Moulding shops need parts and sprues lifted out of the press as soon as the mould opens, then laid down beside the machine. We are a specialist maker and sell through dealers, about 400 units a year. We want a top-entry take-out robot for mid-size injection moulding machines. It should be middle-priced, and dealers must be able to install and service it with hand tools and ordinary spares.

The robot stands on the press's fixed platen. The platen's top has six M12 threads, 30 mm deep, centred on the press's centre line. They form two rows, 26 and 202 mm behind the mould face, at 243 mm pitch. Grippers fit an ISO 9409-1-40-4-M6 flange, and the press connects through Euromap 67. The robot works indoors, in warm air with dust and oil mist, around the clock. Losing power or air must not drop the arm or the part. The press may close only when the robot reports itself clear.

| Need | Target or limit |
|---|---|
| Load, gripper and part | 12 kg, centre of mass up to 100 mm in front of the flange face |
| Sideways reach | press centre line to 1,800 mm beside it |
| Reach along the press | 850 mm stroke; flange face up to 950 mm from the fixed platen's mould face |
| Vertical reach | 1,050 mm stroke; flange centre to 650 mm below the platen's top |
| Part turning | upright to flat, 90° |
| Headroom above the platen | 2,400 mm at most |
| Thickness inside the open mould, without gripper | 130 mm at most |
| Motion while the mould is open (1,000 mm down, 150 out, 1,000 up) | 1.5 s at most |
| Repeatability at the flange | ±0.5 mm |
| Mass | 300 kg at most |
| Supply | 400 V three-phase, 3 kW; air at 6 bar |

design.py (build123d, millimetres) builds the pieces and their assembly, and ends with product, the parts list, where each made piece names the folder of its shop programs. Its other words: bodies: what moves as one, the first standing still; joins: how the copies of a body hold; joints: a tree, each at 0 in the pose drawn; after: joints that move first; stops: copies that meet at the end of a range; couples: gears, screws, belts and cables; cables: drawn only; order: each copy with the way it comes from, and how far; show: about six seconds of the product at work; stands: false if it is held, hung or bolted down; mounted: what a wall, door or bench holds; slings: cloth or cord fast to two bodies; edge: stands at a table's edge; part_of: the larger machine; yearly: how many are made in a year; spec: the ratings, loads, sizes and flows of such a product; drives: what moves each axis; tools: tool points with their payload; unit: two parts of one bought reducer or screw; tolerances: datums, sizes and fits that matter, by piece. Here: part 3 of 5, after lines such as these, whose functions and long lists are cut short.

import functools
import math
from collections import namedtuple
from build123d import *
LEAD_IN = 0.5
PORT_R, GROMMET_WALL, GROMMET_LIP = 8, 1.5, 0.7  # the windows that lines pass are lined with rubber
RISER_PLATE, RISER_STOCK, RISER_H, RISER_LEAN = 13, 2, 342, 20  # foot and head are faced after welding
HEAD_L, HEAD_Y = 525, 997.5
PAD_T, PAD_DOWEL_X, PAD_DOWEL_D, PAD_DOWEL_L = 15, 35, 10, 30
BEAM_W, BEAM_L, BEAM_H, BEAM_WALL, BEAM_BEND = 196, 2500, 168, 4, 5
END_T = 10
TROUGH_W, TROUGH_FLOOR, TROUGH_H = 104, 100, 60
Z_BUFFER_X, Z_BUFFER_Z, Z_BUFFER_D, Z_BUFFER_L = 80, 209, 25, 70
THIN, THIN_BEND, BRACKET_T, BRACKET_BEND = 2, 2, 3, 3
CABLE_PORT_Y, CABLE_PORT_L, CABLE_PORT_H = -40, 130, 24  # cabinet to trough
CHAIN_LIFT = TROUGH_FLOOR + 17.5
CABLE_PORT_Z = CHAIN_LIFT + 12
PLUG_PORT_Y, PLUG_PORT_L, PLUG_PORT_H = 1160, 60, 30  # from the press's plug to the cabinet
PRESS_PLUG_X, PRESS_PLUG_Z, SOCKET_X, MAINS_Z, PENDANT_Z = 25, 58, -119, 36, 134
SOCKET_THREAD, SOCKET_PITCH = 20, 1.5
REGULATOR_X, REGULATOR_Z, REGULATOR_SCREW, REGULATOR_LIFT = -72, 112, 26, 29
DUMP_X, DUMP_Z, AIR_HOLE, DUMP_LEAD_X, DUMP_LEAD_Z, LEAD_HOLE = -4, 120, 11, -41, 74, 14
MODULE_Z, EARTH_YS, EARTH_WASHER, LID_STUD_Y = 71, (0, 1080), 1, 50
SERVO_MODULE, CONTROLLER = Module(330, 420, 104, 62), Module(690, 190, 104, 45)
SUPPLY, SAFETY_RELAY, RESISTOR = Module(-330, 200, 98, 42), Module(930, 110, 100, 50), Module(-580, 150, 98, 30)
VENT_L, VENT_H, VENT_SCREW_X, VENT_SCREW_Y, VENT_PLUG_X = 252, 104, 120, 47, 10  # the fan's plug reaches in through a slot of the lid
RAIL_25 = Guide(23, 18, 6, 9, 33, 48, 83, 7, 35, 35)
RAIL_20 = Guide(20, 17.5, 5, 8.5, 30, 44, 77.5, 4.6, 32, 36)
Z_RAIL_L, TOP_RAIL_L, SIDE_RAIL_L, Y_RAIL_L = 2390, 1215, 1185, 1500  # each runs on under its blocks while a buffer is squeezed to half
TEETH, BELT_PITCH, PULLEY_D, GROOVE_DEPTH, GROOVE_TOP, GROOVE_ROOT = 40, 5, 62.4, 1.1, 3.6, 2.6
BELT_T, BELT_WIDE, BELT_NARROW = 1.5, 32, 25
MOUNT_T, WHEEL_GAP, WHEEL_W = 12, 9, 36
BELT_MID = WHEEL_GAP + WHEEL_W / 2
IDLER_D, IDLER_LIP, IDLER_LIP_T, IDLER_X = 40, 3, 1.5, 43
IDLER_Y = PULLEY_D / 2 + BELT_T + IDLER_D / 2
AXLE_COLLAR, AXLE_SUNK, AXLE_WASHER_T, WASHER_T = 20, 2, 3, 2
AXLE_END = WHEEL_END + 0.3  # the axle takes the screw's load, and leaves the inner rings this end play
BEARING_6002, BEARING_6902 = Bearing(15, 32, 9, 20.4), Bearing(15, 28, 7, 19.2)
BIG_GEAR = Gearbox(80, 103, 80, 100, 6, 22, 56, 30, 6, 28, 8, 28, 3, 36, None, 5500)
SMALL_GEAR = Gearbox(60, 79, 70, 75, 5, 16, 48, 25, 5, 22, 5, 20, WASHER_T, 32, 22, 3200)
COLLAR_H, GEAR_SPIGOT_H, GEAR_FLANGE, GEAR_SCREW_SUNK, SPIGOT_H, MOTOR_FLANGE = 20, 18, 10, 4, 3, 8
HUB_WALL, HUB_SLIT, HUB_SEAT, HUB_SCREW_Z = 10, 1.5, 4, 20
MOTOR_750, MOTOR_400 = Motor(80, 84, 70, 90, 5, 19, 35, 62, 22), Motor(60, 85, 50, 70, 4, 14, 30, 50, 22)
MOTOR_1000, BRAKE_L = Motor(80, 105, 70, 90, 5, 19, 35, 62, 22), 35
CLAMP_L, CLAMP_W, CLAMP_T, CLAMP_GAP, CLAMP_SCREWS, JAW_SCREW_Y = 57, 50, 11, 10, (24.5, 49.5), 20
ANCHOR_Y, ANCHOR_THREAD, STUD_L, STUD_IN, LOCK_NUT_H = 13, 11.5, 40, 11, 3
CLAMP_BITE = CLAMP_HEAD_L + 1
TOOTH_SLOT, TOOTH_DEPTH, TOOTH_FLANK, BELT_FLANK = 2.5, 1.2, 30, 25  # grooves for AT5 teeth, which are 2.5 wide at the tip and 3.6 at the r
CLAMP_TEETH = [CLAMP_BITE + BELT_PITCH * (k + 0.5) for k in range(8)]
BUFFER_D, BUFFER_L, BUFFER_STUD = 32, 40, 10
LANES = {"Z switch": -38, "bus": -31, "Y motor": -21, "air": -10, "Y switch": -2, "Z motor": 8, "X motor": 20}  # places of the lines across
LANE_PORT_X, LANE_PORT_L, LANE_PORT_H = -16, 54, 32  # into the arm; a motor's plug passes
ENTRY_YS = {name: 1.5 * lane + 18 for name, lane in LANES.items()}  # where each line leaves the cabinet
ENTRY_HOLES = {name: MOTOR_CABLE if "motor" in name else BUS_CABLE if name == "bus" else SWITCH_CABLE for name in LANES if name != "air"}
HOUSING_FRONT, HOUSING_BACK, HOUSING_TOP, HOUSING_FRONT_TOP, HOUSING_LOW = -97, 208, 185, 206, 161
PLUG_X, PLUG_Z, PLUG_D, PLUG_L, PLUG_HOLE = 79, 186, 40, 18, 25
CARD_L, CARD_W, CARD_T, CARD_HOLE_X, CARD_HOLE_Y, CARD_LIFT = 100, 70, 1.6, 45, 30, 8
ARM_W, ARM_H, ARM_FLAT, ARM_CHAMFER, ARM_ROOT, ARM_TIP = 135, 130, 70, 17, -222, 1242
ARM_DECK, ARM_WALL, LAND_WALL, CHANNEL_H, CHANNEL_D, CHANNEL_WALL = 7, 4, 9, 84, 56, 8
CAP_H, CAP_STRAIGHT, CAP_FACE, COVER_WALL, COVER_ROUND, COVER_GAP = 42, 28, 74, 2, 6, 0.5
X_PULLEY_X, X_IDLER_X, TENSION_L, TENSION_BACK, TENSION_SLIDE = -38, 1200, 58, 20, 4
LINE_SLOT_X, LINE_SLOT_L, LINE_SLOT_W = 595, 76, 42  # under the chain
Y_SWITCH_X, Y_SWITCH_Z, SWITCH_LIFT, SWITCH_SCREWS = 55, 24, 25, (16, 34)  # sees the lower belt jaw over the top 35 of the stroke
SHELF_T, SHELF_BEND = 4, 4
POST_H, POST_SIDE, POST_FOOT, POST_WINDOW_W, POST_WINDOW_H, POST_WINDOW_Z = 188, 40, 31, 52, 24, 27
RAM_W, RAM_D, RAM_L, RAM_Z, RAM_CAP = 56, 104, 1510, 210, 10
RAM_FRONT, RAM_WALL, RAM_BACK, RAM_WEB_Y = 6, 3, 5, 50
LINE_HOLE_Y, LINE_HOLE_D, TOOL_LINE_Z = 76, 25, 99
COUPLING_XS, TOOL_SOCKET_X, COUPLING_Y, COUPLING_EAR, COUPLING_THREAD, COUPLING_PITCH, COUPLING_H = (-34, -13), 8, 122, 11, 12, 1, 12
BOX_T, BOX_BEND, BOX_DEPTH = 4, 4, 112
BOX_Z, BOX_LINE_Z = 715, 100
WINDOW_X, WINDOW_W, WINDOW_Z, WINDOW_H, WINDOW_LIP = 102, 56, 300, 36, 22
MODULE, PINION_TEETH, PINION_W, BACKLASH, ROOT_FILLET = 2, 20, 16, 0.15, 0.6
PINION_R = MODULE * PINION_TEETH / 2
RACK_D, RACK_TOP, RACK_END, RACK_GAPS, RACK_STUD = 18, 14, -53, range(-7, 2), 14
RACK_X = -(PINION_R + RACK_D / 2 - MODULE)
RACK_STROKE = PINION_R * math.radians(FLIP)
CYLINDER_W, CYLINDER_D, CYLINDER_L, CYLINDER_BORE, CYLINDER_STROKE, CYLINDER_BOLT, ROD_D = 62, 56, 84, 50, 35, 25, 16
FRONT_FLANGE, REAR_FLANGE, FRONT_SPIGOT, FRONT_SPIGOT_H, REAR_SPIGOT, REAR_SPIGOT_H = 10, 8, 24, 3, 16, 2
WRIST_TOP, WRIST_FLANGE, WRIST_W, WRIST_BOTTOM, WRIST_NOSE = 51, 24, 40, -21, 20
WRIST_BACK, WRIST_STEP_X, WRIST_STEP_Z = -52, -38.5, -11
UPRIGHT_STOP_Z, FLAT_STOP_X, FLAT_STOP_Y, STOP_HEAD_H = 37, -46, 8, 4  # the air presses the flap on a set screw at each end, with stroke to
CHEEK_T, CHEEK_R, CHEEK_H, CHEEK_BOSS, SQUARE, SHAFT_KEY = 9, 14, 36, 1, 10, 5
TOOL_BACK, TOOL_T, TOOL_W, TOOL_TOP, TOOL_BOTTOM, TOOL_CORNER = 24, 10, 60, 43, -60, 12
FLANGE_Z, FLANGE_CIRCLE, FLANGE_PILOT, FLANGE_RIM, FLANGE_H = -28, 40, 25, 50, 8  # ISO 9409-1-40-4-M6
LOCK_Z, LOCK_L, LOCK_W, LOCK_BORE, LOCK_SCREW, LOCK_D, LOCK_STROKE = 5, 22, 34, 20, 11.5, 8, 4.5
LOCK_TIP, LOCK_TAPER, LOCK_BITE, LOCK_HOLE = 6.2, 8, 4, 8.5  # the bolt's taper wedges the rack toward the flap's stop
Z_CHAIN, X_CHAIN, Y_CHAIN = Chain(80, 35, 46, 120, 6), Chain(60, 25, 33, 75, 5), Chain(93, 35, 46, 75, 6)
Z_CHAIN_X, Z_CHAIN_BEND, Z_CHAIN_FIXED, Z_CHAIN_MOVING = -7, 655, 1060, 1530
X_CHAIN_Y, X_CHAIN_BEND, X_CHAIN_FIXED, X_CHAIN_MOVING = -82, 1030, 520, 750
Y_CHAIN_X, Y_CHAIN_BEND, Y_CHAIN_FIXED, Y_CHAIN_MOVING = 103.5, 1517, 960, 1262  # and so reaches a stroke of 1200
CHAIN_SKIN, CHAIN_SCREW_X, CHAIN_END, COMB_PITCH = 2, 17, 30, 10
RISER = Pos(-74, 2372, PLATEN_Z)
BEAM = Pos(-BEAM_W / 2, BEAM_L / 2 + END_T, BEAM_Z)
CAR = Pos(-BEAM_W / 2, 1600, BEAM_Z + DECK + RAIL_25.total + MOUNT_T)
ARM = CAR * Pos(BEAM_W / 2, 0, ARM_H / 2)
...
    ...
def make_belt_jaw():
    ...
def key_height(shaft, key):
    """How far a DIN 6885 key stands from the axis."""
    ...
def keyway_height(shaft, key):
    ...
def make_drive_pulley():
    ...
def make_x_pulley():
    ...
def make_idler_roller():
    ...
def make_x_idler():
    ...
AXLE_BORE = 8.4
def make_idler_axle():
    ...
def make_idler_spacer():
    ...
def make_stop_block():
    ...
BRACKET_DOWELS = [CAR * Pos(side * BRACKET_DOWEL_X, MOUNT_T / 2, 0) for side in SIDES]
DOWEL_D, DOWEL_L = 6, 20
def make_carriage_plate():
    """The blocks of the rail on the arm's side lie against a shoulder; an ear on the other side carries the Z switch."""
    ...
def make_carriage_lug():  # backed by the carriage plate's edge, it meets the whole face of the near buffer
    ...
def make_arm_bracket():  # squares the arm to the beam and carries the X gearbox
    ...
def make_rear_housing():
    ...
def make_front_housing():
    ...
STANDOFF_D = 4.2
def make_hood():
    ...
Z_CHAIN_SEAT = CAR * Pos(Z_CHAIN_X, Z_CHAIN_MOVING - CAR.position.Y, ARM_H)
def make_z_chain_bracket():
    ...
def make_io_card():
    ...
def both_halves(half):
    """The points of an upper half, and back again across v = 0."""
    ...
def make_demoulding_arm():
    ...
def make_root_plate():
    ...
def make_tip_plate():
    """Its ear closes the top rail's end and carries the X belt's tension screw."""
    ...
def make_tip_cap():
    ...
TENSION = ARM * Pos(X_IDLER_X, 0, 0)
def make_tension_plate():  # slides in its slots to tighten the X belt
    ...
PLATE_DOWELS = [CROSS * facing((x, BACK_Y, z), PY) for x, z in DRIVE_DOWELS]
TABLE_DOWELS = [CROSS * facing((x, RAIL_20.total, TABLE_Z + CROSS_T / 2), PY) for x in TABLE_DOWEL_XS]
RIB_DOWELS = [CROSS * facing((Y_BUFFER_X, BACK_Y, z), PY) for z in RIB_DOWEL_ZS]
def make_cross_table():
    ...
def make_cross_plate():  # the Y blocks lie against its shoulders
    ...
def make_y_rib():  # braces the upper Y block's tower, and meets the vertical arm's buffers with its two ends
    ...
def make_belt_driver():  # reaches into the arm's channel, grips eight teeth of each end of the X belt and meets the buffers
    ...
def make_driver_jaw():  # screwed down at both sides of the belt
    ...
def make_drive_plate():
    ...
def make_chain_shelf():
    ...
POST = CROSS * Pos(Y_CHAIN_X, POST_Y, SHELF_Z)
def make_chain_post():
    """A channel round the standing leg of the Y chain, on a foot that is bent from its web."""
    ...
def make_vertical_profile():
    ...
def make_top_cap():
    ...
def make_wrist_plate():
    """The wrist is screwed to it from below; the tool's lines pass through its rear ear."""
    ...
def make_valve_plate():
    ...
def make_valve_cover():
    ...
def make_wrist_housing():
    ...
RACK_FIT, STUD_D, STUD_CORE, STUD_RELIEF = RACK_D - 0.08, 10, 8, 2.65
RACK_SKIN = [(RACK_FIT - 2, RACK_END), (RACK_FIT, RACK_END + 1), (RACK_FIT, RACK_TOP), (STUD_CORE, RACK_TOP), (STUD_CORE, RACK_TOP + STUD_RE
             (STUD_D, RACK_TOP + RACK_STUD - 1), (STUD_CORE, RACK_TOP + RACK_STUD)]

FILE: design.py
def make_wrist_rack():
    """A round rack, screwed into the piston rod with thread lock; the lock's bolt drops into one of two holes in its back.

    Each hole leans by the bolt's taper, so that one side of it lies flat on the bolt.
    """
    line, flank = RACK_D / 2 - MODULE, math.tan(math.radians(20))
    half = lambda x: math.pi * MODULE / 4 + BACKLASH / 2 + (x - line) * flank
    root, tip = line - 1.25 * MODULE, RACK_D / 2 + 0.1
    with BuildPart() as rack:
        turned([(0, RACK_END), *RACK_SKIN, (0, RACK_TOP + RACK_STUD)])
        for z in ((k + 0.5) * math.pi * MODULE for k in RACK_GAPS):
            prism("Y", -RACK_D, RACK_D, [(root, z - half(root), ROOT_FILLET), (tip, z - half(tip)), (tip, z + half(tip)), (root, z + half(root), ROOT_FILLET)], CUT)
        for side, stroke in zip(SIDES, (0, RACK_STROKE)):
            touch = Pos(LOCK_BITE - RACK_D / 2, 0, LOCK_Z - stroke + side * LOCK_TIP / 2) * Rot(0, side * LOCK_TAPER, 0)
            drill([touch * facing((-2 * LOCK_BITE, 0, -side * LOCK_HOLE / 2), NX)], LOCK_HOLE, 2 * LOCK_BITE + 2)
    return rack.part


def make_wrist_pinion():
    base, root, tip = PINION_R * math.cos(math.radians(20)), PINION_R - 1.25 * MODULE, PINION_R + MODULE
    involute = lambda r: math.tan(math.acos(base / r)) - math.acos(base / r)
    half = lambda r: (math.pi * MODULE / 2 - BACKLASH) / 2 / PINION_R + involute(PINION_R) - involute(max(r, base))
    radii = [base + (tip - base) * k / 4 for k in range(5)]
    with BuildPart() as pinion:
        with BuildSketch(Plane.XY.offset(-PINION_W / 2)):
            with BuildLine():
                for k in range(PINION_TEETH):
                    at = lambda r, turn: (r * math.cos((k + 0.5) * 2 * math.pi / PINION_TEETH + turn), r * math.sin((k + 0.5) * 2 * math.pi / PINION_TEETH + turn))
                    for side in SIDES:
                        Line(at(root, side * half(root)), at(base, side * half(base)))
                        Spline(*[at(r, side * half(r)) for r in radii])
                    ThreePointArc(at(tip, -half(tip)), at(tip, 0), at(tip, half(tip)))
                    ThreePointArc(at(root, half(root)), at(root, math.pi / PINION_TEETH), at(root, 2 * math.pi / PINION_TEETH - half(root)))
            make_face()
        extrude(amount=PINION_W)
        drill([Pos(0, 0, PINION_W / 2)], BEARING_6902.bore, PINION_W, LEAD_IN)
        block(0, keyway_height(BEARING_6902.bore, SHAFT_KEY), -SHAFT_KEY / 2, SHAFT_KEY / 2, -PINION_W / 2, PINION_W / 2, CUT)
    return pinion.part


PIVOT_AXIS = WRIST * facing((0, 0, 0), PY, PX)
SHAFT_D, SHAFT_END, SQUARE_FIT = BEARING_6902.bore - 0.01, WRIST_W / 2 + CHEEK_BOSS + CHEEK_T - 0.5, SQUARE - 0.04
SHAFT_LEAD = 0.3


def make_pivot_shaft():
    with BuildPart() as shaft:
        turned(both_halves([(0, WRIST_W / 2), (SHAFT_D - 2 * SHAFT_LEAD, WRIST_W / 2), (SHAFT_D, WRIST_W / 2 - SHAFT_LEAD)]))
        prism("Z", -SHAFT_END, SHAFT_END, oblong(-SQUARE_FIT / 2, SQUARE_FIT / 2, -SQUARE_FIT / 2, SQUARE_FIT / 2, 1))
        key_seat(BEARING_6902.bore, SHAFT_KEY, 0, PINION_W)
        tapped_blind(PIVOT_AXIS, "Pivot screw, thread lock")
    return shaft.part


def key_shape(shaft, key, z, length, mode):
    top = key_height(shaft, key)
    with BuildSketch(Plane.YZ.offset(top - key)) as slot:
        with Locations((0, z)):
            SlotOverall(length, key, rotation=90)
    extrude(slot.sketch, amount=key, mode=mode)


def key_seat(shaft, key, z, length):
    key_shape(shaft, key, z, length, CUT)


def make_flap_cheek():
    with BuildPart() as cheek:
        prism("Z", CHEEK_BOSS, CHEEK_BOSS + CHEEK_T, [(TOOL_BACK, -CHEEK_H / 2), (TOOL_BACK, CHEEK_H / 2), (-CHEEK_R, CHEEK_R - 1, 11), (-CHEEK_R, 1 - CHEEK_R, 11)])
        rod(BEARING_6902.land - 0.4, 0, CHEEK_BOSS)
        prism("Z", 0, CHEEK_BOSS + CHEEK_T, oblong(-SQUARE / 2, SQUARE / 2, -SQUARE / 2, SQUARE / 2), CUT)
        tapped_blind(CHEEKS[0], "Tool plate screw")
    return cheek.part


def make_tool_plate():
    face = facing((TOOL_BACK + TOOL_T + FLANGE_H, 0, FLANGE_Z), PX, PZ)
    w = TOOL_W / 2
    with BuildPart() as plate:
        prism("X", TOOL_BACK, TOOL_BACK + TOOL_T, mirrored([(w - TOOL_CORNER, TOOL_BOTTOM), (w, TOOL_BOTTOM + TOOL_CORNER), (w, TOOL_TOP - 5), (w - 5, TOOL_TOP)]))
        rod(FLANGE_RIM - 0.02, -FLANGE_H, 0, at=face)
        counterbored(WRIST, "Tool plate screw", TOOL_T)
        drill([face], FLANGE_PILOT, FLANGE_H, LEAD_IN)
        drill([face * Pos(*p) for p in ring(FLANGE_CIRCLE, 0)], 6, TOOL_T + FLANGE_H)
        drill([face * Pos(FLANGE_CIRCLE / 2, 0, 0)], DOWEL_D, TOOL_T + FLANGE_H, LEAD_IN)
    return plate.part


# ------------------------------------------------------------------ bought parts
HEADS = {CAP_HEAD: {3: (5.5, 2.5), 4: (7, 3), 5: (8.5, 4), 6: (10, 5), 8: (13, 6), 12: (18, 10)}, BUTTON: {4: (7.6, 2.5), 5: (9.5, 3), 6: (10.5, 4), 8: (14, 5)},
         HEX_HEAD: {6: (10, STOP_HEAD_H), 12: (18, 7.5)}}


@functools.cache
def make_screw(kind, d, length):
    tip = min(0.12 * d, 0.6)
    shank = [(0, -length), (d - 2 * tip, -length), (d, tip - length), (d, 0)]
    with BuildPart() as screw:
        if kind == HEX_HEAD:
            turned([*shank, (0, 0)])
            hexagon(HEADS[kind][d][0], 0, HEADS[kind][d][1])
        else:
            head, key = HEADS[kind][d]
            high = d if kind == CAP_HEAD else 0.55 * d
            crown = [(head, 0.9 * d), (0.9 * head, d)] if kind == CAP_HEAD else [(head, 0.15 * high), (0.9 * head, 0.4 * high), (0.72 * head, 0.72 * high), (key * 1.2, high)]
            turned([*shank, (head, 0), *crown, (0, high)])
            hexagon(key, 0.45 * high, high, CUT)
    return screw.part


def hexagon(flats, z0, z1, mode=Mode.ADD):
    with BuildSketch(Plane.XY.offset(z0)) as section:
        RegularPolygon(flats / 2, 6, major_radius=False)
    extrude(section.sketch, amount=z1 - z0, mode=mode)


def make_nut(d, flats, high):
    with BuildPart() as nut:
        hexagon(flats, 0, high)
        rod(d, 0, high, CUT)
    return nut.part


def make_clinch_nut():
    with BuildPart() as nut:
        turned([(4, -CLINCH_SHANK), (CLINCH_HOLE, -CLINCH_SHANK), (CLINCH_HOLE, 0), (CLINCH_D, 0), (CLINCH_D, CLINCH_H), (4, CLINCH_H)])
    return nut.part


def make_stud():
    with BuildPart() as stud:
        turned([(0, 0), (4, 0), (4, 9.5), (3.1, 10), (0, 10)])
    return stud.part


def make_tube(bore, outside, length):
    with BuildPart() as tube:
        turned([(bore, 0), (outside, 0), (outside, length), (bore, length)])
    return tube.part


def make_dowel(d, length):
    with BuildPart() as dowel:
        turned([(0, 0), (0.8 * d, 0), (d, 0.1 * d), (d, length - 0.1 * d), (0.8 * d, length), (0, length)])
    return dowel.part


def make_threaded_rod():
    with BuildPart() as stud:
        turned([(0, -STUD_L), (4.8, -STUD_L), (6, 0.6 - STUD_L), (6, 0), (0, 0)])
    return stud.part


def make_key(shaft, key, length):
    with BuildPart() as part:
        key_shape(shaft, key, 0, length, Mode.ADD)
    return part.part


def make_spacer(length, stud):
    with BuildPart() as spacer:
        hexagon(7, 0, length)
        rod(4, -stud, 0)
        rod(4, length - 10, length, CUT)
    return spacer.part


def rail_section(guide, grown=0):
    w, h, waist = guide.width / 2 + grown, guide.height + grown, guide.width / 2 - 2.5 + grown
    return mirrored([(w, 0), (w, 0.28 * guide.height), (waist, 0.42 * guide.height), (waist, 0.58 * guide.height), (w, 0.72 * guide.height), (w, h - 1.5), (w - 1.5, h)])


def make_rail(guide, length):
    mouths = [Pos(x, 0, guide.height) for x in rail_holes(length)]
    with BuildPart() as rail:
        prism("X", -length / 2, length / 2, rail_section(guide))
        drill(mouths, guide.screw + 1, guide.height)
        drill(mouths, COUNTERBORE[guide.screw], guide.sunk)
    return rail.part


def block_holes(guide):
    return [(x * guide.along / 2, y * guide.across / 2) for x in SIDES for y in SIDES]


def make_ball_block(guide):
    w, steel = guide.block_w / 2, guide.block_l / 2 - 12
    with BuildPart() as carriage:
        block(-steel, steel, -w, w, guide.gap, guide.total)
        prism("X", -guide.block_l / 2, guide.block_l / 2, oblong(0.5 - w, w - 0.5, guide.gap, guide.total - 1, 2))
        prism("X", -guide.block_l / 2, guide.block_l / 2, rail_section(guide, 0.05), CUT)
        drill([Pos(x, y, guide.total) for x, y in block_holes(guide)], guide.screw, 8)
    return carriage.part


def make_gearbox(gear, motor):
    """A planetary gearbox's housing; its output face is z = 0."""
    w, adapter = gear.size / 2, motor.shaft_l
    with BuildPart() as housing:
        rod(gear.size, adapter - gear.length, GEAR_SPIGOT_H)
        prism("Z", -gear.length, adapter - gear.length, oblong(-w, w, -w, w, 3))
        prism("Z", -GEAR_FLANGE, 0, oblong(-gear.flange / 2, gear.flange / 2, -gear.flange / 2, gear.flange / 2, 3))
        rod(gear.collar + 0.1, -gear.length, GEAR_SPIGOT_H, CUT)
        rod(motor.shaft + 2 * HUB_WALL + 4, -gear.length, adapter + 6 - gear.length, CUT)
        drill([facing(hub_screw(gear, motor, w), PY)], COUNTERBORE[5], w)
        rod(motor.spigot, -gear.length, SPIGOT_H + 1 - gear.length, CUT)
        drill([Pos(*p) for p in ring(gear.circle, 0)], gear.screw, GEAR_FLANGE)
        drill([facing(p, NZ) for p in ring(motor.circle, -gear.length)], motor.screw, 10)
    return housing.part

def make_gearbox_output(gear, motor):
    with BuildPart() as shaft:
        rod(gear.collar, motor.shaft_l + 6.5 - gear.length, COLLAR_H)
        rod(gear.shaft, COLLAR_H, gear.shaft_l)
        key_seat(gear.shaft, gear.key, gear.shaft_l - 3 - gear.key_l / 2, gear.key_l)
        rod(gear.end_screw, gear.shaft_l - 19, gear.shaft_l, CUT)
    return shaft.part


def make_gearbox_input(gear, motor):
    """The clamping hub on the sun gear."""
    with BuildPart() as hub:
        rod(motor.shaft + 2 * HUB_WALL, 8 - gear.length, motor.shaft_l + 5.9 - gear.length)
        rod(motor.shaft, -gear.length, motor.shaft_l + 1 - gear.length, CUT)
        block(0, gear.size, -HUB_SLIT / 2, HUB_SLIT / 2, -gear.length, motor.shaft_l + 1 - gear.length, CUT)
        for y, d, depth in ((HUB_SEAT + 20, 9, 20), (HUB_SEAT, CLEAR[5], HUB_SEAT), (0, 5, 20)):
            drill([facing(hub_screw(gear, motor, y), PY)], d, depth)
    return hub.part


def motor_case(motor, z0, z1):
    w, c = motor.size / 2, motor.size * 0.19
    prism("Z", z0, z1, mirrored([(w - c, -w), (w, c - w), (w, w - c), (w - c, w)]))
    drill([Pos(*p) for p in ring(motor.circle, z1)], 2 * motor.screw, z1 - z0)


def motor_plug(motor, z):
    """A keyed socket for power, brake and encoder in one cable."""
    block(-11, 11, motor.size / 2, motor.size / 2 + 12, z - 12, z + 12)


def make_motor(motor, braked=False):
    """A servo motor's stator, flange at z = 0."""
    w = motor.size / 2
    with BuildPart() as stator:
        prism("Z", -MOTOR_FLANGE, 0, oblong(-w, w, -w, w, 3))
        motor_case(motor, -motor.length, -MOTOR_FLANGE)
        rod(motor.spigot, 0, SPIGOT_H)
        if not braked:
            rod(motor.cap, -motor.length - motor.cap_l, -motor.length)
            motor_plug(motor, 22 - motor.length)
        rod(motor.shaft + 0.1, 4 - motor.length, SPIGOT_H, CUT)
        rod(0.58 * motor.size + 1, 9 - motor.length, -9, CUT)
        drill([Pos(*p) for p in ring(motor.circle, 0)], CLEAR[motor.screw], MOTOR_FLANGE)
    return stator.part


def make_rotor(motor):
    with BuildPart() as rotor:
        rod(motor.shaft, 4.1 - motor.length, motor.shaft_l)
        rod(0.58 * motor.size, 9.1 - motor.length, -9.1)
    return rotor.part


def make_brake(motor):
    with BuildPart() as brake:
        motor_case(motor, -motor.length - BRAKE_L, -motor.length)
        motor_plug(motor, 20 - motor.length - BRAKE_L)
    return brake.part


def make_encoder(motor):
    start = -motor.length - BRAKE_L
    with BuildPart() as encoder:
        turned([(0, start), (motor.cap, start), (motor.cap, start - motor.cap_l + 3), (motor.cap - 6, start - motor.cap_l), (36, start - motor.cap_l),
                (34, start - motor.cap_l + 1.5), (0, start - motor.cap_l + 1.5)])
    return encoder.part


def make_belt_run(span):
    with BuildPart() as belt:
        block(CLAMP_BITE, span - CLAMP_BITE, -BELT_WIDE / 2, BELT_WIDE / 2, 0, BELT_T)
        tooth_row([x for tooth in CLAMP_TEETH for x in (tooth, span - tooth)], -BELT_WIDE / 2, BELT_WIDE / 2, 0, BELT_FLANK, Mode.ADD)
    return belt.part


def make_belt_loop():
    inner, outer = PULLEY_D / 2, PULLEY_D / 2 + BELT_T
    with BuildPart() as loop:
        with BuildSketch(Plane.XY.offset(BELT_MID - BELT_WIDE / 2)):
            Circle(outer)
            Rectangle(IDLER_X, 2 * outer, align=(Align.MIN, Align.CENTER))
            Circle(inner, mode=CUT)
            Rectangle(IDLER_X, 2 * inner, align=(Align.MIN, Align.CENTER), mode=CUT)
            for side in SIDES:
                with BuildSketch(mode=Mode.PRIVATE) as quarter:
                    with Locations((IDLER_X, side * IDLER_Y)):
                        Circle(IDLER_D / 2 + BELT_T)
                        Circle(IDLER_D / 2, mode=CUT)
                        Rectangle(IDLER_D / 2 - 0.05, IDLER_D, align=(Align.MIN, Align.MAX if side > 0 else Align.MIN), mode=Mode.INTERSECT)
                add(quarter.sketch)
        extrude(amount=BELT_WIDE)
    return loop.part


def make_x_belt():
    span = X_IDLER_X - X_PULLEY_X
    with BuildPart() as belt:
        with BuildSketch(Plane.XY.offset(BELT_MID - BELT_NARROW / 2)):
            with Locations((span / 2, 0)):
                SlotCenterToCenter(span, PULLEY_D + 2 * BELT_T)
                SlotCenterToCenter(span, PULLEY_D, mode=CUT)
        extrude(amount=BELT_NARROW)
    return belt.part


def make_buffer(d, length, stud):
    """With a threaded stud, or with a tapped insert if it has none."""
    with BuildPart() as buffer:
        turned([(0, 0), (d, 0), (d, 0.7 * length), (0.8 * d, length), (0, length)])
        rod(8, -stud, 0) if stud else rod(8, 0, 14, CUT)
    return buffer.part


def chain_place(chain, runs, along):
    """Where the chain's centre line is, at a length along it from the fixed end: x along it, z toward the inside of the bend."""
    turn = min(max((along - runs[0]) / chain.radius, 0), math.pi)
    past = along - runs[0] - turn * chain.radius
    return Rot(0, math.degrees(turn), 0) * Pos(-past, 0, -chain.radius)


def chain_band(chain, runs, height):
    with BuildSketch() as band:
        Circle(chain.radius + height / 2)
        Circle(chain.radius - height / 2, mode=CUT)
        split(bisect_by=Plane.YZ, keep=Keep.BOTTOM)
        for edge, run in zip(SIDES, runs):
            with Locations((run / 2, edge * chain.radius)):
                Rectangle(run, height)
    return band.sketch


def make_chain(chain, runs, open_floor=(), head_outside=False):
    """An energy chain: cored side plates that pivot on each other, joined by a crossbar inside and outside of each link.

    The lines are tied to the comb of each end bracket.
    """
    w, h, length = chain.width / 2, chain.height / 2, sum(runs) + math.pi * chain.radius
    count = round((length - 2 * CHAIN_END) / chain.pitch) + 2
    joints = [0, *[length / 2 + s for s in row(count - 1, (length - 2 * CHAIN_END) / (count - 2))], length]
    links = [chain_place(chain, runs, (a + b) / 2) for a, b in zip(joints, joints[1:])]
    pivots = [chain_place(chain, runs, a) for a in joints[1:-1]]
    floors = [(0, -1), (count - 1, -1 if head_outside else 1)]
    bars = [(k, edge) for k in range(1, count - 1) for edge in SIDES if not (edge < 0 and k in open_floor)]
    with BuildPart() as side:
        prism("Y", w - chain.wall, w, chain_band(chain, runs, chain.height))
        prism("Y", w - chain.wall, w - CHAIN_SKIN, chain_band(chain, runs, chain.height - 2 * CHAIN_SKIN), CUT)
        with BuildSketch(Plane.XZ):
            with Locations(*[(p.X, p.Z) for p in (spot(at, z=edge * h) for at in pivots for edge in SIDES)]):
                RegularPolygon(CHAIN_SKIN + 0.5, 4)
        extrude(amount=-w, mode=CUT)
    with BuildPart() as part:
        span = chain.width - CHAIN_SKIN
        for (k, edge), run in zip(floors, runs):
            with Locations(links[k] * Pos(0, 0, edge * (h - CHAIN_SKIN / 2))):
                Box(CHAIN_END - 6, span, CHAIN_SKIN)
            z = spot(links[k], z=edge * (h - CHAIN_SKIN / 2)).Z + CHAIN_SKIN / 2
            drill([Pos(*p) for p in chain_points(chain, run, z)], CLEAR[4], CHAIN_SKIN)
            with Locations(*[(run - 4, y, z) for y in row(int((chain.width - 2 * chain.wall) / COMB_PITCH), COMB_PITCH)]):
                Box(10, 3, CHAIN_SKIN, align=DOWN, mode=CUT)
        crossbar = Solid.make_box(chain.pitch / 2, span, CHAIN_SKIN, Plane((-chain.pitch / 4, -span / 2, -CHAIN_SKIN / 2)))
        add([side.part, mirror(side.part, Plane.XZ, mode=Mode.PRIVATE)] + [links[k] * Pos(0, 0, edge * (h - 1.25 * CHAIN_SKIN)) * crossbar for k, edge in bars])
    return part.part


def make_module(m):
    """A unit of the cabinet on its mounting plate, with a row of keyed terminals along its top."""
    with BuildPart() as unit:
        block(-m.length / 2 - 16, m.length / 2 + 16, -45, 45, 0, THIN)
        prism("Z", 0, m.depth, oblong(-m.length / 2, m.length / 2, -m.height / 2, m.height / 2, 2))
        block(8 - m.length / 2, m.length / 2 - 8, m.height / 2 - 14, m.height / 2, 6, m.depth - 4, CUT)
        drill([Pos(x * (m.length / 2 + 8), y * 35, THIN) for x in SIDES for y in SIDES], CLEAR[4], THIN)
    return unit.part


def vent_cover(depth):
    """A grille with a filter mat behind it, for the vents of a cabinet lid."""
    prism("Z", 0, depth, oblong(-VENT_L / 2, VENT_L / 2, -VENT_H / 2, VENT_H / 2, 4))
    block(-113, 113, -42, 42, 0, depth - 8, CUT)
    for x in row(11, 20):
        block(x - 3, x + 3, -40, 40, depth - 3, depth, CUT)
    drill([facing((x, y, 0), NZ) for x, y in VENT_HOLES], 4, 8)


def make_vent_filter():
    with BuildPart() as cover:
        vent_cover(14)
    return cover.part


def make_filter_fan():
    with BuildPart() as fan:
        vent_cover(34)
        rod(80, 1, 27)
        block(VENT_PLUG_X - 2, VENT_PLUG_X + 2, -7, 7, -THIN - 8, 2)
    return fan.part


def make_press_plug():
    with BuildPart() as plug:
        prism("Z", 0, 4, oblong(-51, 51, -28, 28, 4))
        prism("Z", -END_T, 26, oblong(-35.5, 35.5, -19.5, 19.5, 5))
        prism("Z", 12, 26, oblong(-32, 32, -16, 16, 3), CUT)
        drill([Pos(x * 46, y * 21, 4) for x in SIDES for y in SIDES], CLEAR[4], 4)
    return plug.part


def make_round_socket():
    with BuildPart() as socket:
        turned([(0, -END_T), (20, -END_T), (20, 0), (26, 0), (26, 24), (20, 24), (20, 12), (0, 12)])
        block(-1.5, 1.5, 8, 11, 12, 24)
    return socket.part


def make_status_light():
    with BuildPart() as light:
        turned([(0, -END_T), (SOCKET_THREAD, -END_T), (SOCKET_THREAD, 0), (30, 0), (30, 28), (0, 28)])
        fillet(light.edges().sort_by(Axis.Z)[-1], 10)
    return light.part


def air_unit():
    block(-10, 10, -REGULATOR_SCREW - 6, REGULATOR_SCREW + 6, 0, 4)
    block(-18, 18, -20, 20, 4, 46)
    drill([Pos(0, y * REGULATOR_SCREW, 4) for y in SIDES], CLEAR[5], 4)


def make_regulator():
    with BuildPart() as regulator:
        air_unit()
        rod(30, 18, 55, at=facing((0, 0, REGULATOR_LIFT), PX))
        rod(32, -78, -18, at=facing((0, 0, REGULATOR_LIFT), PX))
    return regulator.part


def make_dump_valve():
    """Two spring-returned valves in series, each of which shuts off the supply and vents the robot; the outlet is in its foot."""
    with BuildPart() as valve:
        air_unit()
        for side in SIDES:
            block(18, 42, side, side * 19, 18, 42)
        rod(16, 46, 70)  # silencer
    return valve.part


def make_barrel_switch():
    with BuildPart() as switch:
        rod(12, Z_SWITCH_FACE, 20)
        rod(9, 20, 30)
    return switch.part


def make_block_switch():
    with BuildPart() as switch:
        prism("Z", 0, 26, oblong(0, 42, -13, 13, 2))
        drill([Pos(x, 0, 26) for x in SWITCH_SCREWS], CLEAR[4], 26)
    return switch.part


def make_blanking_plug():
    with BuildPart() as plug:
        turned([(0, -THIN - 3), (PLUG_HOLE - 2, -THIN - 3), (PLUG_HOLE + 1.2, -THIN), (PLUG_HOLE, -THIN), (PLUG_HOLE, 0), (PLUG_D, 0), (PLUG_D, PLUG_L - 5),
                (PLUG_D - 10, PLUG_L), (14, PLUG_L), (12, PLUG_L - 3), (0, PLUG_L - 3)])
    return plug.part


def make_grommet(hole, wall):
    bore, lip = hole - 2 * GROMMET_WALL, hole + 2 * GROMMET_LIP
    with BuildPart() as grommet:
        turned([(bore, GROMMET_WALL), (lip, GROMMET_WALL), (lip, 0), (hole, 0), (hole, -wall), (lip, -wall), (hole - 1, -wall - 2), (bore, -wall - 2)])
    return grommet.part


def port_outline(length, height, grown):
    return oblong(-length / 2 - grown, length / 2 + grown, -height / 2 - grown, height / 2 + grown, PORT_R + grown)


def port_plug(length, height, wall):
    """Fills a window, with a lip in front of the wall and a bevelled one behind it."""
    with BuildPart() as plug:
        for z0, z1, grown in ((0, GROMMET_WALL, GROMMET_LIP), (-wall, 0, 0), (-wall - GROMMET_WALL, -wall, GROMMET_LIP)):
            prism("Z", z0, z1, port_outline(length, height, grown))
        chamfer(plug.edges().group_by(Axis.Z)[0], 1.2)
    return plug.part


def make_edge_guard(length, height, wall):
    with BuildPart() as guard:
        add(port_plug(length, height, wall))
        prism("Z", -wall - GROMMET_WALL, GROMMET_WALL, port_outline(length, height, -GROMMET_WALL), CUT)
    return guard.part


def make_cable_entry():
    with BuildPart() as entry:
        add(port_plug(CABLE_PORT_L, CABLE_PORT_H, BEAM_WALL))
        for name, d in ENTRY_HOLES.items():
            drill([Pos(ENTRY_YS[name], 0, GROMMET_WALL)], d, BEAM_WALL + 2 * GROMMET_WALL)
    return entry.part


def make_valves():
    with BuildPart() as valves:
        block(-45, 45, -35, 35, 0, 8)
        block(-34, 34, -35, 35, 8, 26)
        for x, top in zip(row(4, 16), (52, 52, 52, 66)):  # the gripper's valve stands on its check valve
            block(x - 7.5, x + 7.5, -30, 30, 26, top)
        drill([Pos(x * 40, y * 30, 8) for x in SIDES for y in SIDES], CLEAR[4], 8)
    return valves.part


def make_ejector():
    with BuildPart() as ejector:
        block(-27, 27, -12, 12, 0, 16)
        block(-13, 13, -12, 12, 16, 34)
        drill([Pos(x * 20, 0, 16) for x in SIDES], CLEAR[4], 16)
    return ejector.part


FRONT_CAP, PISTON_T, SWITCH_RAIL_X, SWITCH_RAIL_Y = 19, 14, -9, 30
PISTON_Z = FRONT_CAP + (CYLINDER_STROKE - RACK_STROKE) / 2
SWITCH_ZS, PORT_SPOTS = [PISTON_Z + PISTON_T / 2 + stroke for stroke in (0, RACK_STROKE)], ((3, 15), (13, 71))


def make_cylinder():
    w = CYLINDER_W / 2
    with BuildPart() as barrel:
        rod(CYLINDER_D, 0, CYLINDER_L)
        for z0, z1 in ((0, FRONT_FLANGE), (CYLINDER_L - REAR_FLANGE, CYLINDER_L)):
            prism("Z", z0, z1, oblong(-w, w, -w, w, 5))
        rod(FRONT_SPIGOT - 0.04, -FRONT_SPIGOT_H, 0)
        rod(REAR_SPIGOT - 0.04, CYLINDER_L, CYLINDER_L + REAR_SPIGOT_H)
        block(SWITCH_RAIL_X - 3, SWITCH_RAIL_X + 3, CYLINDER_BORE / 2, SWITCH_RAIL_Y, FRONT_FLANGE, CYLINDER_L - REAR_FLANGE)
        block(SWITCH_RAIL_X - 2, SWITCH_RAIL_X + 2, SWITCH_RAIL_Y - 3, SWITCH_RAIL_Y, FRONT_FLANGE, CYLINDER_L - REAR_FLANGE, CUT)
        for x, z in PORT_SPOTS:  # elbows with throttle and piloted check valve
            rod(9, 0, 32, at=facing((x, 20, z), PY))
        rod(CYLINDER_BORE, FRONT_CAP, FRONT_CAP + PISTON_T + CYLINDER_STROKE, CUT)
        rod(ROD_D + 0.1, -FRONT_SPIGOT_H, FRONT_CAP, CUT)
        drill([Pos(x, y, CYLINDER_L) for x, y in CYLINDER_BOLTS], CLEAR[5], REAR_FLANGE)
        drill([Pos(x, y, FRONT_FLANGE) for x, y in CYLINDER_BOLTS], 5, FRONT_FLANGE)
    return barrel.part


def make_piston():
    end = RACK_TOP - WRIST_TOP
    with BuildPart() as piston:
        rod(CYLINDER_BORE - 0.1, PISTON_Z, PISTON_Z + PISTON_T)
        rod(ROD_D, end, PISTON_Z)
        rod(STUD_D, end, end + RACK_STUD + 3, CUT)
    return piston.part


def make_cylinder_switch():
    with BuildPart() as switch:
        block(-2, 2, 0, 3, -11, 11)
    return switch.part


def make_coupling():
    """A bulkhead union, with a push-in socket at each end."""
    with BuildPart() as coupling:
        rod(COUPLING_THREAD, -RAM_CAP - 14, COUPLING_H)
        hexagon(15, -RAM_CAP - 5, -RAM_CAP)
        rod(4, -RAM_CAP - 14, COUPLING_H, CUT)
        drill([Pos(0, 0, COUPLING_H), facing((0, 0, -RAM_CAP - 14), NZ)], 6.1, 14)
    return coupling.part


def make_tool_socket():
    with BuildPart() as socket:
        rod(COUPLING_THREAD, -RAM_CAP, COUPLING_H)
        hexagon(15, -RAM_CAP - 12, -RAM_CAP)
        rod(11, -RAM_CAP - 12, -RAM_CAP - 3, CUT)
        rod(8, -RAM_CAP - 11, -RAM_CAP - 3)
        block(3, 4, -0.75, 0.75, -RAM_CAP - 11, -RAM_CAP - 3, CUT)
    return socket.part


LOCK_PISTON = 5, 11


def make_lock():
    with BuildPart() as lock:
        prism("Z", 0, LOCK_L, oblong(-LOCK_W / 2, LOCK_W / 2, -LOCK_W / 2, LOCK_W / 2, 4))
        rod(LOCK_D + 0.1, 0, LOCK_PISTON[0], CUT)
        rod(LOCK_BORE, LOCK_PISTON[0] - 1, LOCK_PISTON[1] + LOCK_STROKE, CUT)
        drill([Pos(x, y, LOCK_L) for x, y in LOCK_SCREWS], CLEAR[4], LOCK_L)
        drill([Pos(x, y, LOCK_L) for x, y in LOCK_SCREWS], 7.5, 5)
    return lock.part


def make_lock_bolt():
    """Its spring shoots it into the rack at each end of every flip; air draws it back."""
    d, tip = LOCK_D - 0.03, WRIST_BACK - RACK_X + RACK_D / 2 - LOCK_BITE
    with BuildPart() as bolt:
        turned([(0, tip), (LOCK_TIP, tip), (d, tip + (d - LOCK_TIP) / 2 / math.tan(math.radians(LOCK_TAPER))), (d, LOCK_PISTON[0]), (0, LOCK_PISTON[0])])
        rod(LOCK_BORE - 0.1, *LOCK_PISTON)
    return bolt.part


def fitted(name):
    s = SCREWS[name]
    return [seat * make_screw(s.kind, s.d, s.length) for seat in s.seats]


def placed(places, piece):
    return [at * piece for at in places]


TENSION_STUDS, TENSION_NUTS, LOCK_NUTS = ([at * Pos(0, 0, z) for at in ANCHORS] for z in (STUD_L - STUD_IN, CLAMP_GAP + END_T, CLAMP_GAP - LOCK_NUT_H))
KEY_AT = {axis: GEAR_AT[axis] * Pos(0, 0, gear.shaft_l - 3 - gear.key_l / 2) for axis, (at, gear, motor) in DRIVES.items()}
END_WASHER_AT = {axis: GEAR_AT[axis] * Pos(0, 0, gear.shaft_l + 1) for axis, (at, gear, motor) in DRIVES.items()}
DOWELS = [at * Pos(0, 0, -DOWEL_L / 2) for at in BRACKET_DOWELS + PLATE_DOWELS + TABLE_DOWELS + RIB_DOWELS]
STANDOFFS = [card * Pos(x, y, -CARD_LIFT) for card in CARDS for x, y in CARD_HOLES]

if __name__ == "__main__":
    assembly = Compound(children=[
        RISER * make_riser_foot(),  # Riser foot-1
        RISER * Pos(0, 0, RISER_PLATE) * Rot(RISER_LEAN, 0, 0) * make_riser_front(),  # Riser front-1
        RISER * Pos(0, 0, RISER_PLATE) * Rot(RISER_LEAN, 0, 0) * make_riser_back(),  # Riser back-1
        BEAM * Pos(0, HEAD_Y, 0) * make_riser_head(),  # Riser head-1
        BEAM * make_beam_shell(),  # Beam shell-1
        BEAM * make_beam_trough(),  # Beam trough-1
        *placed(BEDS, make_rail_bed()),  # Rail bed
        *placed(PADS, make_beam_pad()),  # Beam pad
        NEAR_END * make_near_end_plate(),  # Near end plate-1
        FAR_END * make_far_end_plate(),  # Far end plate-1
        *placed(PAD_DOWELS, make_dowel(PAD_DOWEL_D, PAD_DOWEL_L)),  # Beam dowel
        CAM * make_switch_cam(),  # Switch cam-1
        BEAM * make_near_tray(),  # Near tray-1
        BEAM * make_far_tray(),  # Far tray-1
        *placed(LIDS, make_cabinet_lid()),  # Cabinet lid
        VENTS[0] * make_vent_filter(),  # Vent filter-1
        VENTS[1] * make_filter_fan(),  # Filter fan-1
        *placed(LID_NUTS + HOOD_NUTS + CAM_NUTS, make_clinch_nut()),  # Clinch nut
        *placed(LID_STUDS, make_stud()),  # Earth stud
        *placed([at * Pos(0, 0, THIN) for at in LID_STUDS], make_nut(4, 7, 3.2)),  # Earth nut
        *placed([seat * Pos(0, 0, -EARTH_WASHER) for seat in SCREWS["Earth screw"].seats], make_tube(4.3, 8, EARTH_WASHER)),  # Earth washer
        *placed(LID_CAPS, make_lid_cap()),  # Lid cap
        *placed(LID_CAPS, make_cap_tab()),  # Cap tab
        MODULE_AT[0] * make_module(SERVO_MODULE),  # Servo module-1
        MODULE_AT[1] * make_module(CONTROLLER),  # Controller-1
        MODULE_AT[2] * make_module(SUPPLY),  # Power supply-1
        MODULE_AT[3] * make_module(SAFETY_RELAY),  # Safety relay-1
        MODULE_AT[4] * make_module(RESISTOR),  # Brake resistor-1
        PLUGS_AT[0] * make_press_plug(),  # Press plug-1
        PLUGS_AT[1] * make_round_socket(),  # Mains socket-1
        PLUGS_AT[2] * make_round_socket(),  # Pendant socket-1
        PLUGS_AT[3] * make_status_light(),  # Status light-1
        REGULATOR * make_regulator(),  # Filter regulator-1
        DUMP_VALVE * make_dump_valve(),  # Dump valve-1
        *placed(Z_RAILS, make_rail(RAIL_25, Z_RAIL_L)),  # Z rail
        *placed(Z_BLOCKS, make_ball_block(RAIL_25)),  # Z block
        Z_BUFFER * make_buffer(Z_BUFFER_D, Z_BUFFER_L, 0),  # Z buffer-1
        *placed(CLAMPS, make_belt_clamp()),  # Belt clamp
        *placed(CLAMPS, make_belt_jaw()),  # Belt jaw
        *placed(TENSION_NUTS, make_nut(6, 10, 5.2)),  # Tension nut
        *placed(TENSION_STUDS, make_threaded_rod()),  # Tension stud, thread lock
        *placed(LOCK_NUTS + FLIP_STOP_NUTS, make_nut(6, 10, LOCK_NUT_H)),  # Lock nut
        CLAMPS[0] * make_belt_run(BEAM_L - CLAMP_GAP),  # Z belt-1
        Z_DRIVE * make_belt_loop(),  # Z belt loop-1
        CLAMPS[2] * make_belt_run(RAM_L - CLAMP_GAP),  # Y belt-1
        Y_DRIVE * make_belt_loop(),  # Y belt loop-1
        X_DRIVE * make_x_belt(),  # X belt-1
        *placed([Z_DRIVE, Y_DRIVE], make_drive_pulley()),  # Drive pulley
        X_DRIVE * make_x_pulley(),  # X pulley-1
        *placed(IDLERS[:4], make_idler_roller()),  # Idler roller
        IDLERS[4] * make_x_idler(),  # X idler-1
        *placed(IDLERS, make_idler_axle()),  # Idler axle
        *placed(IDLERS, make_idler_spacer()),  # Idler spacer
        *placed(IDLER_BEARINGS, make_tube(BEARING_6002.bore, BEARING_6002.land, BEARING_6002.width)),  # Idler bearing inner
        *placed(IDLER_BEARINGS, make_tube(BEARING_6002.land + 0.5, BEARING_6002.outside, BEARING_6002.width)),  # Idler bearing outer
        *placed([at * Pos(0, 0, AXLE_END) for at in IDLERS], make_tube(AXLE_BORE, AXLE_COLLAR, AXLE_WASHER_T)),  # Idler washer
        *placed([KEY_AT["Z"], KEY_AT["Y"]], make_key(BIG_GEAR.shaft, BIG_GEAR.key, BIG_GEAR.key_l)),  # Pulley key
        KEY_AT["X"] * make_key(SMALL_GEAR.shaft, SMALL_GEAR.key, SMALL_GEAR.key_l),  # X pulley key-1

        *placed([END_WASHER_AT["Z"], END_WASHER_AT["Y"]], make_tube(8.4, BIG_GEAR.washer, BIG_GEAR.washer_t)),  # Pulley washer
        END_WASHER_AT["X"] * make_tube(5.3, SMALL_GEAR.washer, WASHER_T),  # X pulley washer-1
        CASE_AT["Z"] * make_gearbox(BIG_GEAR, MOTOR_750),  # Z gearbox-1
        GEAR_AT["Z"] * make_gearbox_output(BIG_GEAR, MOTOR_750),  # Z gearbox output-1
        CASE_AT["Z"] * make_gearbox_input(BIG_GEAR, MOTOR_750),  # Z gearbox input-1
        MOTOR_AT["Z"] * make_motor(MOTOR_750),  # Z motor-1
        MOTOR_AT["Z"] * make_rotor(MOTOR_750),  # Z rotor-1
        CASE_AT["X"] * make_gearbox(SMALL_GEAR, MOTOR_400),  # X gearbox-1
        GEAR_AT["X"] * make_gearbox_output(SMALL_GEAR, MOTOR_400),  # X gearbox output-1
        CASE_AT["X"] * make_gearbox_input(SMALL_GEAR, MOTOR_400),  # X gearbox input-1
        MOTOR_AT["X"] * make_motor(MOTOR_400),  # X motor-1
        MOTOR_AT["X"] * make_rotor(MOTOR_400),  # X rotor-1
        CASE_AT["Y"] * make_gearbox(BIG_GEAR, MOTOR_1000),  # Y gearbox-1
        GEAR_AT["Y"] * make_gearbox_output(BIG_GEAR, MOTOR_1000),  # Y gearbox output-1
        CASE_AT["Y"] * make_gearbox_input(BIG_GEAR, MOTOR_1000),  # Y gearbox input-1
        MOTOR_AT["Y"] * make_motor(MOTOR_1000, braked=True),  # Y motor-1
        MOTOR_AT["Y"] * make_rotor(MOTOR_1000),  # Y rotor-1
        MOTOR_AT["Y"] * make_brake(MOTOR_1000),  # Y brake-1
        MOTOR_AT["Y"] * make_encoder(MOTOR_1000),  # Y encoder-1
        CAR * make_carriage_plate(),  # Carriage plate-1
        LUG * make_carriage_lug(),  # Carriage lug-1
        CAR * make_arm_bracket(),  # Arm bracket-1
        *placed(DOWELS, make_dowel(DOWEL_D, DOWEL_L)),  # Dowel
        CAR * make_rear_housing(),  # Rear housing-1
        CAR * make_front_housing(),  # Front housing-1
        CAR * make_hood(),  # Hood-1
        *placed([CAR * facing((side * PLUG_X, HOUSING_FRONT, PLUG_Z), NY) for side in SIDES], make_blanking_plug()),  # Blanking plug
        LANE_PORTS[0] * make_edge_guard(LANE_PORT_L, LANE_PORT_H, MOUNT_T),  # Bracket edge guard-1
        LANE_PORTS[1] * make_edge_guard(LANE_PORT_L, LANE_PORT_H, CHANNEL_WALL),  # Channel edge guard-1
        DUMP_LEAD * make_grommet(LEAD_HOLE, END_T),  # End plate grommet-1
        SWITCH_LEAD * make_grommet(LEAD_HOLE, THIN),  # Housing grommet-1
        TOOL_LINE * make_grommet(LINE_HOLE_D, RAM_BACK),  # Profile grommet-1
        BOX * facing((0, BOX_T, BOX_LINE_Z), PY) * make_grommet(LINE_HOLE_D, BOX_T + RAM_BACK),  # Box grommet-1
        RAM * facing((0, LINE_HOLE_Y, -RAM_CAP), NZ) * make_grommet(LINE_HOLE_D, RAM_CAP),  # Wrist grommet-1
        BEAM * facing((-BEAM_W / 2, CABLE_PORT_Y, CABLE_PORT_Z), NX, PY) * make_cable_entry(),  # Cable entry-1
        BEAM * facing((-BEAM_W / 2, PLUG_PORT_Y, PRESS_PLUG_Z), NX, PY) * make_edge_guard(PLUG_PORT_L, PLUG_PORT_H, BEAM_WALL),  # Beam edge guard-1
        BEAM * facing((-TROUGH_W / 2, CABLE_PORT_Y, CABLE_PORT_Z), PX, PY) * make_edge_guard(CABLE_PORT_L, CABLE_PORT_H, BEAM_WALL),  # Trough edge guard-1
        ARM * Pos(LINE_SLOT_X, X_CHAIN_Y, ARM_H / 2) * make_edge_guard(LINE_SLOT_L, LINE_SLOT_W, ARM_DECK),  # Arm edge guard-1
        POST * facing((0, 0, POST_WINDOW_Z), PY, PX) * make_edge_guard(POST_WINDOW_W, POST_WINDOW_H, SHELF_T),  # Post edge guard-1
        Z_CHAIN_SEAT * make_z_chain_bracket(),  # Z chain bracket-1
        *placed(CARDS, make_io_card()),  # IO card
        *placed(STANDOFFS, make_tube(3, STANDOFF_D, CARD_LIFT)),  # Card standoff
        Z_SWITCH * make_barrel_switch(),  # Z switch-1
        *placed([Z_SWITCH, Z_SWITCH * Pos(0, 0, -MOUNT_T - 6)], make_nut(12, 18, 6)),  # Switch nut
        ARM * make_demoulding_arm(),  # Demoulding arm-1
        ARM * Pos(ARM_ROOT, 0, 0) * make_root_plate(),  # Root plate-1
        CAP * make_tip_plate(),  # Tip plate-1
        CAP * make_tip_cap(),  # Tip cap-1
        *placed(CAP_SPACERS, make_spacer(CAP_H - COVER_WALL, 6)),  # Cap spacer
        TENSION * make_tension_plate(),  # Tension plate-1
        TOP_RAIL * make_rail(RAIL_20, TOP_RAIL_L),  # Top rail-1
        SIDE_RAIL * make_rail(RAIL_20, SIDE_RAIL_L),  # Side rail-1
        *placed(TOP_BLOCKS + SIDE_BLOCKS, make_ball_block(RAIL_20)),  # X block
        *placed(STOPS, make_stop_block()),  # Stop block
        *placed(BUFFERS, make_buffer(BUFFER_D, BUFFER_L, BUFFER_STUD)),  # Buffer
        CROSS * make_cross_table(),  # Cross table-1
        CROSS * make_cross_plate(),  # Cross plate-1
        CROSS * make_y_rib(),  # Y rib-1
        CROSS * make_belt_driver(),  # Belt driver-1
        CROSS * make_driver_jaw(),  # Driver jaw-1
        CROSS * make_drive_plate(),  # Drive plate-1
        CROSS * make_chain_shelf(),  # Chain shelf-1
        POST * make_chain_post(),  # Chain post-1
        *placed(SWITCH_SPACERS, make_spacer(SWITCH_LIFT, 6)),  # Switch spacer
        Y_SWITCH * make_block_switch(),  # Y switch-1
        *placed(Y_BLOCKS, make_ball_block(RAIL_20)),  # Y block
        Y_RAIL * make_rail(RAIL_20, Y_RAIL_L),  # Y rail-1
        RAM * make_vertical_profile(),  # Vertical profile-1
        RAM * Pos(0, 0, RAM_L) * make_top_cap(),  # Top cap-1
        RAM * make_wrist_plate(),  # Wrist plate-1
        BOX * make_valve_plate(),  # Valve plate-1
        BOX * Pos(0, BOX_T, 0) * make_valve_cover(),  # Valve cover-1
        *placed(BOX_SPACERS, make_spacer(BOX_DEPTH - COVER_WALL, BOX_T)),  # Cover spacer
        VALVES * make_valves(),  # Valve terminal-1
        EJECTOR * make_ejector(),  # Vacuum ejector-1
        WRIST * make_wrist_housing(),  # Wrist housing-1
        WRIST * Pos(RACK_X, 0, 0) * make_wrist_rack(),  # Wrist rack-1
        PIVOT_AXIS * make_wrist_pinion(),  # Wrist pinion-1
        PIVOT_AXIS * make_pivot_shaft(),  # Pivot shaft-1
        PIVOT_AXIS * make_key(BEARING_6902.bore, SHAFT_KEY, PINION_W),  # Pivot key-1
        *placed(WRIST_BEARINGS, make_tube(BEARING_6902.bore, BEARING_6902.land, BEARING_6902.width)),  # Wrist bearing inner
        *placed(WRIST_BEARINGS, make_tube(BEARING_6902.land + 0.4, BEARING_6902.outside, BEARING_6902.width)),  # Wrist bearing outer
        *placed(CHEEKS, make_flap_cheek()),  # Flap cheek
        *placed([at * Pos(0, 0, CHEEK_BOSS + CHEEK_T) for at in CHEEKS], make_tube(5.3, SMALL_GEAR.washer, WASHER_T)),  # Pivot washer
        WRIST * make_tool_plate(),  # Tool plate-1
        CYLINDER * make_cylinder(),  # Flip cylinder-1
        CYLINDER * make_piston(),  # Flip piston-1
        *placed([CYLINDER * Pos(SWITCH_RAIL_X, SWITCH_RAIL_Y - 3, z) for z in SWITCH_ZS], make_cylinder_switch()),  # Cylinder switch
        *placed(COUPLINGS, make_coupling()),  # Tool coupling
        TOOL_SOCKET * make_tool_socket(),  # Tool socket-1
        LOCK * make_lock(),  # Wrist lock-1
        LOCK * make_lock_bolt(),  # Lock bolt-1
        Z_CHAIN_AT * make_chain(Z_CHAIN, Z_RUNS),  # Z chain-1
        X_CHAIN_AT * make_chain(X_CHAIN, X_RUNS, open_floor=(1, 2, 3)),  # X chain-1
        Y_CHAIN_AT * make_chain(Y_CHAIN, Y_RUNS, head_outside=True),  # Y chain-1
        *fitted("Platen bolt"),  # Platen bolt
        *fitted("Beam bolt"),  # Beam bolt
        *fitted("Z rail screw"),  # Z rail screw
        *fitted("Z buffer screw"),  # Z buffer screw
        *fitted("Cam screw"),  # Cam screw
        *fitted("Tray screw"),  # Tray screw
        *fitted("Module screw"),  # Module screw
        *fitted("Lid screw"),  # Lid screw
        *fitted("Tab screw"),  # Tab screw
        *fitted("Lid cap screw"),  # Lid cap screw
        *fitted("Vent screw"),  # Vent screw
        *fitted("Press plug screw"),  # Press plug screw
        *fitted("Regulator screw"),  # Regulator screw
        *fitted("Z jaw screw"),  # Z jaw screw
        *fitted("Z anchor screw"),  # Z anchor screw
        *fitted("Y jaw screw"),  # Y jaw screw
        *fitted("Y anchor screw"),  # Y anchor screw
        *fitted("Z gearbox screw"),  # Z gearbox screw
        *fitted("Z motor screw"),  # Z motor screw
        *fitted("Z hub screw"),  # Z hub screw
        *fitted("Y hub screw"),  # Y hub screw
        *fitted("X hub screw"),  # X hub screw
        *fitted("Z pulley screw, thread lock"),  # Z pulley screw, thread lock
        *fitted("Z idler screw"),  # Z idler screw
        *fitted("Y gearbox screw"),  # Y gearbox screw
        *fitted("Y motor screw"),  # Y motor screw
        *fitted("Y pulley screw, thread lock"),  # Y pulley screw, thread lock
        *fitted("Y idler screw"),  # Y idler screw
        *fitted("X gearbox screw"),  # X gearbox screw
        *fitted("X motor screw"),  # X motor screw
        *fitted("X pulley screw, thread lock"),  # X pulley screw, thread lock
        *fitted("X idler screw"),  # X idler screw
        *fitted("Z block screw"),  # Z block screw
        *fitted("Bracket foot screw"),  # Bracket foot screw
        *fitted("Lug screw"),  # Lug screw
        *fitted("Earth screw"),  # Earth screw
        *fitted("Arm foot screw"),  # Arm foot screw
        *fitted("Arm bracket screw"),  # Arm bracket screw
        *fitted("Housing screw"),  # Housing screw
        *fitted("Hood screw"),  # Hood screw
        *fitted("Hood card screw"),  # Hood card screw
        *fitted("Top rail screw"),  # Top rail screw
        *fitted("Side rail screw"),  # Side rail screw
        *fitted("Root plate screw, thread lock"),  # Root plate screw, thread lock
        *fitted("Tip plate screw"),  # Tip plate screw
        *fitted("Tension plate screw"),  # Tension plate screw
        *fitted("X tension screw"),  # X tension screw
        *fitted("Tip cap screw"),  # Tip cap screw
        *fitted("X stop screw"),  # X stop screw
        *fitted("Z stop screw"),  # Z stop screw
        *fitted("Top block screw"),  # Top block screw
        *fitted("Side block screw"),  # Side block screw
        *fitted("Y block screw"),  # Y block screw
        *fitted("Table screw"),  # Table screw
        *fitted("Rib screw"),  # Rib screw
        *fitted("Driver screw"),  # Driver screw
        *fitted("Driver jaw screw"),  # Driver jaw screw
        *fitted("Drive plate screw"),  # Drive plate screw
        *fitted("Shelf screw"),  # Shelf screw
        *fitted("Post screw, thread lock"),  # Post screw, thread lock
        *fitted("Y switch screw"),  # Y switch screw
        *fitted("Y rail screw"),  # Y rail screw
        *fitted("Top cap screw"),  # Top cap screw
        *fitted("Wrist plate screw"),  # Wrist plate screw
        *fitted("Sunk plate screw"),  # Sunk plate screw
        *fitted("Valve plate screw"),  # Valve plate screw
        *fitted("Valve screw"),  # Valve screw
        *fitted("Ejector screw"),  # Ejector screw
        *fitted("Box card screw"),  # Box card screw
        *fitted("Valve cover screw"),  # Valve cover screw
        *fitted("Cylinder screw"),  # Cylinder screw
        *fitted("Wrist housing screw"),  # Wrist housing screw
        *fitted("Upright stop screw"),  # Upright stop screw
        *fitted("Flat stop screw"),  # Flat stop screw
        *fitted("Lock screw"),  # Lock screw
        *fitted("Pivot screw, thread lock"),  # Pivot screw, thread lock
        *fitted("Tool plate screw"),  # Tool plate screw
        *fitted("Z chain foot screw"),  # Z chain foot screw
        *fitted("Z chain head screw"),  # Z chain head screw
        *fitted("X chain foot screw"),  # X chain foot screw
        *fitted("X chain head screw"),  # X chain head screw
        *fitted("Y chain foot screw"),  # Y chain foot screw
        *fitted("Y chain head screw"),  # Y chain head screw
    ])


# ------------------------------------------------------------------ lines
FRAME, MAIN, CROSSING, VERTICAL = "frame", "main carriage", "cross carriage", "vertical arm"


def line(d, finish, *corners):
    """A cable or tube through corners (body, point) or (body, point, bend radius), rounded at each."""
    points = [c[1] for c in corners]
    ways = [(b - a).normalized() for a, b in zip(points, points[1:])]
    through = [(corners[0][0], points[0], ways[0])]
    for (body, point, *radius), before, after in zip(corners[1:], ways, ways[1:]):
        reach = (radius[0] if radius else 3.2 * d) * math.tan(math.radians(before.get_angle(after)) / 2)
        through += [(body, point - before * reach, before), (body, point + after * reach, after)]
    through.append((corners[-1][0], points[-1], ways[-1]))
    kept = [t for t, last in zip(through, [None, *through]) if not last or (t[1] - last[1]).length > 1]
    return {"d": d, "finish": finish, "through": [[body, [round(v, 1) for v in point], [round(v, 3) for v in way]] for body, point, way in kept]}


def on(body, place, *points):
    return [(body, spot(place, *p)) for p in points]


def in_chain(place, chain, runs, lane, fixed, moving):
    r = chain.radius
    return [(fixed, spot(place, -r, lane, -r), r), (moving, spot(place, -r, lane, r), r), (moving, spot(place, runs[1] - chain.pitch, lane, r))]


def terminal(m, x, y):
    """Up from a terminal of a cabinet unit, to the wiring space above it."""
    return on(FRAME, BEAM, (x, m.y + y, MODULE_Z + m.height / 2 - 14), (x, m.y + y, WIRE_Z))


def from_socket(z, across, side=0):
    return on(FRAME, BEAM, (SOCKET_X + side, BEAM_L / 2, z), (SOCKET_X + side, 1200, z), (across, 1090, WIRE_Z))


def through_plug_port(x, y, across):
    """From inside the beam to the wiring space of the cabinet."""
    return on(FRAME, BEAM, (x, PLUG_PORT_Y + y, PRESS_PLUG_Z), (across, PLUG_PORT_Y + y, PRESS_PLUG_Z), (across, 1060, WIRE_Z))


def from_press_plug(x, y, across):
    return on(FRAME, BEAM, (PRESS_PLUG_X + x, BEAM_L / 2, PRESS_PLUG_Z)) + through_plug_port(PRESS_PLUG_X + x, y, across)


def z_chain_lane(name):
    return on(FRAME, BEAM, (LANES[name], Z_CHAIN_FIXED - BEAM.position.Y, CHAIN_LIFT)) + in_chain(Z_CHAIN_AT, Z_CHAIN, Z_RUNS, Z_CHAIN_X - LANES[name], FRAME, MAIN)


def to_main_carriage(name, x):
    y = CABLE_PORT_Y + ENTRY_YS[name]
    return on(FRAME, BEAM, (x, y, CABLE_PORT_Z), (LANES[name], y, CABLE_PORT_Z)) + z_chain_lane(name)


def u_turn(name):
    return on(MAIN, CAR, (LANES[name], 50, CHAIN_TOP), (LANES[name], 50, ARM_H / 2))


def to_cross_carriage(name, y, z=0, aside=0):
    low = (ARM_H + X_CHAIN.height) / 2
    return on(MAIN, CAR, (LANES[name], y + aside, ARM_H / 2 + z)) + on(MAIN, ARM, (LINE_SLOT_X - 72, y + aside, max(z, 0)), (LINE_SLOT_X + 18, y, low)) + in_chain(
        X_CHAIN_AT, X_CHAIN, X_RUNS, X_CHAIN_Y - y, MAIN, CROSSING)


def to_valve_box(x):
    """Through the post's window, over the Y chain, and through the valve plate's window."""
    return on(CROSSING, POST, (x - Y_CHAIN_X, Y_CHAIN.height / 2, POST_WINDOW_Z)) + in_chain(Y_CHAIN_AT, Y_CHAIN, Y_RUNS, Y_CHAIN_X - x, CROSSING, VERTICAL) + on(
        VERTICAL, BOX, (x, -Y_CHAIN.height / 2, WINDOW_Z + 20), (x, 55, WINDOW_Z + 20))


def to_wrist(x, y):
    """From the valve box down the profile's rear chamber."""
    return on(VERTICAL, BOX, (x, 45, BOX_LINE_Z + y), (x, LINE_HOLE_Y - RAM_D - y, BOX_LINE_Z + y)) + on(VERTICAL, RAM, (x, LINE_HOLE_Y - y, -RAM_CAP - 3))
